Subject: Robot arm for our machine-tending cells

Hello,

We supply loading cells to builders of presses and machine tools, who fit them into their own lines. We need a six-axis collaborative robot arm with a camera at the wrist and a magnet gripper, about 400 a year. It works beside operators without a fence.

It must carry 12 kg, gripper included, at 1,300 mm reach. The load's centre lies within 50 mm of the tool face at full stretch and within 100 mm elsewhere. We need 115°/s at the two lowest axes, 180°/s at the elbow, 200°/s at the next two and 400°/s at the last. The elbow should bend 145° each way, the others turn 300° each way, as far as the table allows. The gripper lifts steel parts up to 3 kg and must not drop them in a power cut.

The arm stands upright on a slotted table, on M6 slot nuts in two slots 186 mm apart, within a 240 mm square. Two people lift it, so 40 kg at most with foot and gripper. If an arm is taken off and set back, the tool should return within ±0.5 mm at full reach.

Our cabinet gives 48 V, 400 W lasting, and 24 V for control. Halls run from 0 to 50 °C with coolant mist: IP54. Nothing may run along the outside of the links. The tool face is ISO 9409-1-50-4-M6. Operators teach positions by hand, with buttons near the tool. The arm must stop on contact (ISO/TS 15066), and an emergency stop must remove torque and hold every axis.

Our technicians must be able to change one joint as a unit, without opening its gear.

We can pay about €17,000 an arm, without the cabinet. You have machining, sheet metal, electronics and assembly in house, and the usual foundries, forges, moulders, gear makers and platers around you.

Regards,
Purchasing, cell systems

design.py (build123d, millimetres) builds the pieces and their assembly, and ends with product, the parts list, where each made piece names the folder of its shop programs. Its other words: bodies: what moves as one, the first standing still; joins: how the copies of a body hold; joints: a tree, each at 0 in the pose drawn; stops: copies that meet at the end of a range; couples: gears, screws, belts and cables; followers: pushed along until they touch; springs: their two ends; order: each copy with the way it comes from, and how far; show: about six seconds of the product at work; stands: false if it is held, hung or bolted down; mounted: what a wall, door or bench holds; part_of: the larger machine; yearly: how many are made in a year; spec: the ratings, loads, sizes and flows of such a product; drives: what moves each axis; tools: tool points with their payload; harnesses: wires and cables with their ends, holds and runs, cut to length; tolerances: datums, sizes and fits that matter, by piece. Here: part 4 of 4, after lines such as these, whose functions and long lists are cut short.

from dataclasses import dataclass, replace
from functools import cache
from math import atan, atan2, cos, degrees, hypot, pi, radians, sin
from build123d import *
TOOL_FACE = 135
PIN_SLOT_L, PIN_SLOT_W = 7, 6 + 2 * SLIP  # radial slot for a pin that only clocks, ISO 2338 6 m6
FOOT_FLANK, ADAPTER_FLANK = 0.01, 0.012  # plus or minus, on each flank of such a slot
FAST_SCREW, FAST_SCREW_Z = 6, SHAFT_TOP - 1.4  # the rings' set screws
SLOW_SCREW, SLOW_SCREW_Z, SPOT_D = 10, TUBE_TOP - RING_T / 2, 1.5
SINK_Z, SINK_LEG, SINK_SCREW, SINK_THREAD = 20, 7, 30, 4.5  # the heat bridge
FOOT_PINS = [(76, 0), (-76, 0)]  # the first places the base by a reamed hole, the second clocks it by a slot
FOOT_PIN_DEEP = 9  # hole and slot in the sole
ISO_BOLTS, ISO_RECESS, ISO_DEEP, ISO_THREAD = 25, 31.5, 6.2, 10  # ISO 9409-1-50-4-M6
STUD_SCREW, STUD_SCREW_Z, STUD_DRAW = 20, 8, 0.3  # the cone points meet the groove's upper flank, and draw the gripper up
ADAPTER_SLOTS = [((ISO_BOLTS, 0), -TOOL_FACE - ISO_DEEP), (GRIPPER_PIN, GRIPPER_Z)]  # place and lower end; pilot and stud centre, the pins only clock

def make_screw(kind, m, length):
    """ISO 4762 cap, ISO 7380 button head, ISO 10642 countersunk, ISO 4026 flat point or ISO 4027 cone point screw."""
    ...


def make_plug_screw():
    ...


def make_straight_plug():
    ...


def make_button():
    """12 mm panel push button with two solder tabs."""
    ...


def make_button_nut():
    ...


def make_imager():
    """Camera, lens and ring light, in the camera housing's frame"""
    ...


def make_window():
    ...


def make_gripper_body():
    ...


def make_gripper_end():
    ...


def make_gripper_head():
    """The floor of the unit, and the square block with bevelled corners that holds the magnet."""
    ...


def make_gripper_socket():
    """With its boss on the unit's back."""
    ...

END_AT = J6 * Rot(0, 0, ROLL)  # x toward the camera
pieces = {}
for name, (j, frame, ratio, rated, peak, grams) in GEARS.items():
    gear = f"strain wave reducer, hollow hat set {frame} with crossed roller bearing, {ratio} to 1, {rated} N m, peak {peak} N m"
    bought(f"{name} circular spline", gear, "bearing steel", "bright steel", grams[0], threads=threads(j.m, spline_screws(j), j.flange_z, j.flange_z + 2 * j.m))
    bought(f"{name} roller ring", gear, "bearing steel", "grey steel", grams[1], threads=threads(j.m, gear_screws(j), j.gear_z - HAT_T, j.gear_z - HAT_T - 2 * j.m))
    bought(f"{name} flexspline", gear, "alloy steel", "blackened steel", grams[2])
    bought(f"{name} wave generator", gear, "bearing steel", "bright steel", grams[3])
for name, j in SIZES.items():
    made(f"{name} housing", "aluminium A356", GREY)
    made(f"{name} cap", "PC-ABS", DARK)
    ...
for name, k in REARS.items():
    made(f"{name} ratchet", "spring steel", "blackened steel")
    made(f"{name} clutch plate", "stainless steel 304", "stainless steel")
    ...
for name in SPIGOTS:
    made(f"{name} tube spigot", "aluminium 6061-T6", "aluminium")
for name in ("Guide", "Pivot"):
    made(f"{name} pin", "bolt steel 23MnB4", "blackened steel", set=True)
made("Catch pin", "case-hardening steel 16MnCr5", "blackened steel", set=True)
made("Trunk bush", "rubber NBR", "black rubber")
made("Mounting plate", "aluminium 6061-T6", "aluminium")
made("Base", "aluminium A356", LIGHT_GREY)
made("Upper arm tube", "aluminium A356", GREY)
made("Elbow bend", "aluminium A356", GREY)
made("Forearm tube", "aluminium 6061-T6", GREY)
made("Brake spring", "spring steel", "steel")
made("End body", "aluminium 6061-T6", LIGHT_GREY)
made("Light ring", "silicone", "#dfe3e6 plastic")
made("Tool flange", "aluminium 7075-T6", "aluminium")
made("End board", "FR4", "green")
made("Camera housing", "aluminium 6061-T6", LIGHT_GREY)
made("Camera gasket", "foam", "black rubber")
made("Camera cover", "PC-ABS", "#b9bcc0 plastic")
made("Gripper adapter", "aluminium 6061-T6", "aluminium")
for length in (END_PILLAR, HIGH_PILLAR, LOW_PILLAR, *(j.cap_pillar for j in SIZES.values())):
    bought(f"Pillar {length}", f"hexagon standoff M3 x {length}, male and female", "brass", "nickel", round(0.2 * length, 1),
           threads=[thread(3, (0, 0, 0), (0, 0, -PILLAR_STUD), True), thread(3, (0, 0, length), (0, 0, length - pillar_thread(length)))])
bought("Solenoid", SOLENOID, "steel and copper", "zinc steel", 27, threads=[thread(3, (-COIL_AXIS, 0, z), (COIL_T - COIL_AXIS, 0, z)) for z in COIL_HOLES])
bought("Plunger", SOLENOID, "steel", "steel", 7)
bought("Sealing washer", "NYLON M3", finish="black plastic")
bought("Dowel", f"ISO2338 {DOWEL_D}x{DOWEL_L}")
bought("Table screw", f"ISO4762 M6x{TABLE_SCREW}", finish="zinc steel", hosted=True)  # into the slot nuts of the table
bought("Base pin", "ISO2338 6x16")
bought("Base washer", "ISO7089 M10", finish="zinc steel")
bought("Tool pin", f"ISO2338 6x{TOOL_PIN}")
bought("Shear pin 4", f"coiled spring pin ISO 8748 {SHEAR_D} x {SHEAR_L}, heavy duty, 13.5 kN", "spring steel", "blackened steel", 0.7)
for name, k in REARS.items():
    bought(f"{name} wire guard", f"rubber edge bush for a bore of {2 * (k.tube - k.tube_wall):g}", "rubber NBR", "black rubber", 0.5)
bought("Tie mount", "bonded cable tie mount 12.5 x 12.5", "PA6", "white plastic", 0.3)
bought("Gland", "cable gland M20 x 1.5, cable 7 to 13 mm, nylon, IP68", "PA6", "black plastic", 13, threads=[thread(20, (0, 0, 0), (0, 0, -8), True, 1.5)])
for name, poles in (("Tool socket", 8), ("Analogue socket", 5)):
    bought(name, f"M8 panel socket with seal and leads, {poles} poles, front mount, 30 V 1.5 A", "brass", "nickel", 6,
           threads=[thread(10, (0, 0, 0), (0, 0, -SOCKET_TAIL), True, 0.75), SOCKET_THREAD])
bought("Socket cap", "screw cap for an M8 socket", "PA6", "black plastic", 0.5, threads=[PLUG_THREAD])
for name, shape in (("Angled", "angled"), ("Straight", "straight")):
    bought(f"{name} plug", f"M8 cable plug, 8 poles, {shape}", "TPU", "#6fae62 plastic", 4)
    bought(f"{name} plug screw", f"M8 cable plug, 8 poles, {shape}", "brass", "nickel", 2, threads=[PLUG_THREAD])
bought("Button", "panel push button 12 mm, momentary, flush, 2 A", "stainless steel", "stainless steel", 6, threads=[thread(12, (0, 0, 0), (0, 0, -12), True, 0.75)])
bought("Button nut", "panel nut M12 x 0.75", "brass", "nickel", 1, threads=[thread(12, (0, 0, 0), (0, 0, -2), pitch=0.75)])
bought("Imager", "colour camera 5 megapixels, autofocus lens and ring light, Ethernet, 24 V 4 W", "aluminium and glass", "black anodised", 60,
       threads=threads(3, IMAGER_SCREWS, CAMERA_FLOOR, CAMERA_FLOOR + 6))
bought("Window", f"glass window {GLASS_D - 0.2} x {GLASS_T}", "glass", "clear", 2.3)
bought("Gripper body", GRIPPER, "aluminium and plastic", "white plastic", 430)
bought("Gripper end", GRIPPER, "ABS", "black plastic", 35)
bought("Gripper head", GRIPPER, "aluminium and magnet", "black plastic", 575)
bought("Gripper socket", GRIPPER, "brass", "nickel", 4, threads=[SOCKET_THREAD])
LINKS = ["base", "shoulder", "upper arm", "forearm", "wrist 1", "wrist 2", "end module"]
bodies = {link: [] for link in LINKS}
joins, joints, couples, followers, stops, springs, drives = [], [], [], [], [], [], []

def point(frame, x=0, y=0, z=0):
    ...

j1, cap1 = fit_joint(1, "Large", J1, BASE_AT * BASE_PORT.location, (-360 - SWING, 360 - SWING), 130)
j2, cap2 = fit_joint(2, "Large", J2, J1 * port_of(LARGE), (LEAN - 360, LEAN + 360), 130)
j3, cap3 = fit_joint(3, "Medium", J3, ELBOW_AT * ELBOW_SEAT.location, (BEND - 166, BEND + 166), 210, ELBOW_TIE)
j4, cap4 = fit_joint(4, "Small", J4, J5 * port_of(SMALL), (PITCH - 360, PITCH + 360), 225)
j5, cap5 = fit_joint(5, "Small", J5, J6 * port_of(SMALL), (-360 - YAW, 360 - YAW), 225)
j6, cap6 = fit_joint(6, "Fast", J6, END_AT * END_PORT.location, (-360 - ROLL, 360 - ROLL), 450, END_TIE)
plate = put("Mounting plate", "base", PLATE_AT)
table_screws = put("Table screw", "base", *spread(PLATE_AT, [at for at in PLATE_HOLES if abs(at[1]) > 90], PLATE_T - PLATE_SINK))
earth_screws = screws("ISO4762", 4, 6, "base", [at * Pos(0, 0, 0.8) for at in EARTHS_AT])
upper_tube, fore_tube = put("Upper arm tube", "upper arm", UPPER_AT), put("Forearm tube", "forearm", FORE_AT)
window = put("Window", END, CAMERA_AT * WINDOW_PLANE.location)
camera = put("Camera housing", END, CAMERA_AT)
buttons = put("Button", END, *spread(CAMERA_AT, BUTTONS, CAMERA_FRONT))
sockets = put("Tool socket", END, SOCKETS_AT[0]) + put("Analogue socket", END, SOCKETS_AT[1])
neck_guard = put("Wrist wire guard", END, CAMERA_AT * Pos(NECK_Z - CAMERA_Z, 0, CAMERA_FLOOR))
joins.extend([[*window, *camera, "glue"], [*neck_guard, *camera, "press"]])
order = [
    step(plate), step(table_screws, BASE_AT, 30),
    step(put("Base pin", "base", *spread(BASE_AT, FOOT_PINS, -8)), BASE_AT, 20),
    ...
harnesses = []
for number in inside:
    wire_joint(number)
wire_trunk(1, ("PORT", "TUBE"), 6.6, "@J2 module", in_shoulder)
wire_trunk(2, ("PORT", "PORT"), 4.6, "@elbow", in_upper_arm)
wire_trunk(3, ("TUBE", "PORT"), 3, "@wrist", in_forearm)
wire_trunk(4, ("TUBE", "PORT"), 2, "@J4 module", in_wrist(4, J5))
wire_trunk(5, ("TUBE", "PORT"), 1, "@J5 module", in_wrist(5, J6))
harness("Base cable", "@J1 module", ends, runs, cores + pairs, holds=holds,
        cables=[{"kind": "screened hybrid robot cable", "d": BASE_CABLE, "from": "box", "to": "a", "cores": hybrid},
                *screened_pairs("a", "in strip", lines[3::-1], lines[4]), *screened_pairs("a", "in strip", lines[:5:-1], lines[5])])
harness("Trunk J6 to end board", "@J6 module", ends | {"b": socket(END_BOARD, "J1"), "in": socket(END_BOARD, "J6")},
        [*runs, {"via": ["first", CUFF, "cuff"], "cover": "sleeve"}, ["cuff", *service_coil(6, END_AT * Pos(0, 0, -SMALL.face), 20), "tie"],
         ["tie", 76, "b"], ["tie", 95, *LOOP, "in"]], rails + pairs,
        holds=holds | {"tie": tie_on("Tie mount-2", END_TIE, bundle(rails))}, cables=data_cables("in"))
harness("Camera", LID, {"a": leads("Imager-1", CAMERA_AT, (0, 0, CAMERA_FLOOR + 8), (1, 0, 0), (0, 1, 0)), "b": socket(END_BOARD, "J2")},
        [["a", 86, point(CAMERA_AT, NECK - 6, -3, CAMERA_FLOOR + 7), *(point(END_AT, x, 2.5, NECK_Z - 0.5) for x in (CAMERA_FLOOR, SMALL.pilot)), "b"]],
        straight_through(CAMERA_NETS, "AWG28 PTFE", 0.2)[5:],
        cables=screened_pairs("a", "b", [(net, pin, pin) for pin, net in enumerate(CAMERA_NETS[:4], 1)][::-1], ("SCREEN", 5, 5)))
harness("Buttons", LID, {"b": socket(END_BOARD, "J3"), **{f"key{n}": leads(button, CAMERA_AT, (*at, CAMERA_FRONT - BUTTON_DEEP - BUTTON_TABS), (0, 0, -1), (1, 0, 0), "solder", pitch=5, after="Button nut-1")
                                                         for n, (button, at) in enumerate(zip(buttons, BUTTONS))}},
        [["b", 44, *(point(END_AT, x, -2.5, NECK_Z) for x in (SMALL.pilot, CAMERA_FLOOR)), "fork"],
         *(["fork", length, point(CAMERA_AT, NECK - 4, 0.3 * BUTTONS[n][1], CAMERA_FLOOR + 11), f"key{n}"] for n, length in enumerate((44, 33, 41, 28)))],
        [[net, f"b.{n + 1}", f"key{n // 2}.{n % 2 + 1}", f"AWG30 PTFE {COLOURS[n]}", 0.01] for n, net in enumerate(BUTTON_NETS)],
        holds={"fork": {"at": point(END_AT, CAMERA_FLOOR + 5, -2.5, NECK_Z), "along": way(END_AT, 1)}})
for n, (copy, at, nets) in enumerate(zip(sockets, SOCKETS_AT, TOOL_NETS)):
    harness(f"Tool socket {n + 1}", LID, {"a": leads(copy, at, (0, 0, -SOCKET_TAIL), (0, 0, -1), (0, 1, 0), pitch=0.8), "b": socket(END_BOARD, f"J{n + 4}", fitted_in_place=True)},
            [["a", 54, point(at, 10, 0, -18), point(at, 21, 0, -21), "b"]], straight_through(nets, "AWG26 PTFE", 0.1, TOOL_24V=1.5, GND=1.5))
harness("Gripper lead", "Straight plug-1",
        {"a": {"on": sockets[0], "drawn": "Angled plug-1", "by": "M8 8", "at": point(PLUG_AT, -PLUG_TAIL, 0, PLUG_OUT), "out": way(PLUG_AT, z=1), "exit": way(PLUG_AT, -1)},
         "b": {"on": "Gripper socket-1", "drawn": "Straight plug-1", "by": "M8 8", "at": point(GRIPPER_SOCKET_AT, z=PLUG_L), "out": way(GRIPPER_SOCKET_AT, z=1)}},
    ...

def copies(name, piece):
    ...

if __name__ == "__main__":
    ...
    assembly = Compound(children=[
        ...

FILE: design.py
        *copies("Angled plug screw", make_plug_screw()),  # Angled plug screw
        *copies("Straight plug", make_straight_plug()),  # Straight plug
        *copies("Straight plug screw", make_plug_screw()),  # Straight plug screw
        *copies("Button", make_button()),  # Button
        *copies("Button nut", make_button_nut()),  # Button nut
        *copies("Imager", make_imager()),  # Imager
        *copies("Window", make_window()),  # Window
        *copies("Gripper body", make_gripper_body()),  # Gripper body
        *copies("Gripper end", make_gripper_end()),  # Gripper end
        *copies("Gripper head", make_gripper_head()),  # Gripper head
        *copies("Gripper socket", make_gripper_socket()),  # Gripper socket
        *copies("Button screw M3x4", make_screw("ISO7380", 3, 4)),  # Button screw M3x4
        *copies("Cap screw M3x6", make_screw("ISO4762", 3, 6)),  # Cap screw M3x6
        *copies("Cap screw M5x16", make_screw("ISO4762", 5, 16)),  # Cap screw M5x16
        *copies("Cap screw M5x20", make_screw("ISO4762", 5, 20)),  # Cap screw M5x20
        *copies("Cap screw M5x25", make_screw("ISO4762", 5, 25)),  # Cap screw M5x25
        *copies("Set screw M2x6", make_screw("ISO4026", 2, FAST_SCREW)),  # Set screw M2x6
        *copies("Cone screw M2x10", make_screw("ISO4027", 2, SLOW_SCREW)),  # Cone screw M2x10
        *copies("Button screw M3x30", make_screw("ISO7380", 3, SINK_SCREW)),  # Button screw M3x30
        *copies("Button screw M3x8", make_screw("ISO7380", 3, 8)),  # Button screw M3x8
        *copies("Cap screw M4x12", make_screw("ISO4762", 4, 12)),  # Cap screw M4x12
        *copies("Cap screw M4x20", make_screw("ISO4762", 4, 20)),  # Cap screw M4x20
        *copies("Cap screw M3x20", make_screw("ISO4762", 3, 20)),  # Cap screw M3x20
        *copies("Cap screw M3x12", make_screw("ISO4762", 3, 12)),  # Cap screw M3x12
        *copies("Cap screw M3x16", make_screw("ISO4762", 3, 16)),  # Cap screw M3x16
        *copies("Cap screw M4x6", make_screw("ISO4762", 4, 6)),  # Cap screw M4x6
        *copies("Cap screw M10x30", make_screw("ISO4762", 10, 30)),  # Cap screw M10x30
        *copies("Countersunk screw M4x10", make_screw("ISO10642", 4, 10)),  # Countersunk screw M4x10
        *copies("Countersunk screw M3x8", make_screw("ISO10642", 3, 8)),  # Countersunk screw M3x8
        *copies("Button screw M3x14", make_screw("ISO7380", 3, 14)),  # Button screw M3x14
        *copies("Cap screw M3x5", make_screw("ISO4762", 3, 5)),  # Cap screw M3x5
        *copies("Cap screw M6x16", make_screw("ISO4762", 6, 16)),  # Cap screw M6x16
        *copies("Cone screw M6x20", make_screw("ISO4027", 6, STUD_SCREW)),  # Cone screw M6x20
    ])


def slot_flanks(at, z, band):
    across = Vector(-at[1], at[0]).normalized() * PIN_SLOT_W / 2
    return [{"at": list(Vector(*at, z) + across * side), "place": band} for side in (1, -1)]


def move(seconds, *angles):
    return {"move": {f"J{i + 1}": a for i, a in enumerate(angles)}, "seconds": seconds}

product = {
    "name": "Six-axis collaborative arm, 12 kg, with wrist camera and magnet gripper",
    "yearly": 400,
    "pieces": pieces,
    "bodies": bodies,
    "joins": joins,
    "joints": sorted(joints, key=lambda joint: joint["moves"] not in LINKS),
    "couples": couples,
    "followers": followers,
    "stops": stops,
    "springs": springs,
    "drives": drives,
    # The full 12 kg, gripper included, has its centre within 50 mm of the flange at full stretch and within 100 mm elsewhere; further out the load is less.
    "tools": [{"on": "Tool flange-1", "at": point(END_AT, z=-TOOL_FACE), "payload_kg": 12}],
    "harnesses": harnesses,
    "order": order,
    "show": [move(0.7, 0, -4, 0, 4, 0, 0), move(0.8, 0, 8, 14, -22, 0, 0), move(1.2, -45, 10, 25, 15, 50, -120), move(1.2, -95, -10, 35, -25, 0, 180),
             move(0.8, -95, -18, 19, -1, 0, 250), move(1.0, -50, 8, 14, -22, 0, 90), move(0.9, 0, 0, 0, 0, 0, 0)],
    "stands": False,
    "part_of": "robot work cell with a slotted table",
    "mounted": plate + table_screws,
    "tolerances": {"Base": {"features": slot_flanks(FOOT_PINS[1], FOOT_PIN_DEEP / 2, FOOT_FLANK)},
                   "Gripper adapter": {"features": [flank for at, z in ADAPTER_SLOTS for flank in slot_flanks(at, z + ISO_DEEP / 2, ADAPTER_FLANK)]}},
    "spec": {"grams": 36200, "volts": 48, "watts": 400, "ip": 54, "mates": [["Tool flange-1", "PCD 50"]]},
}
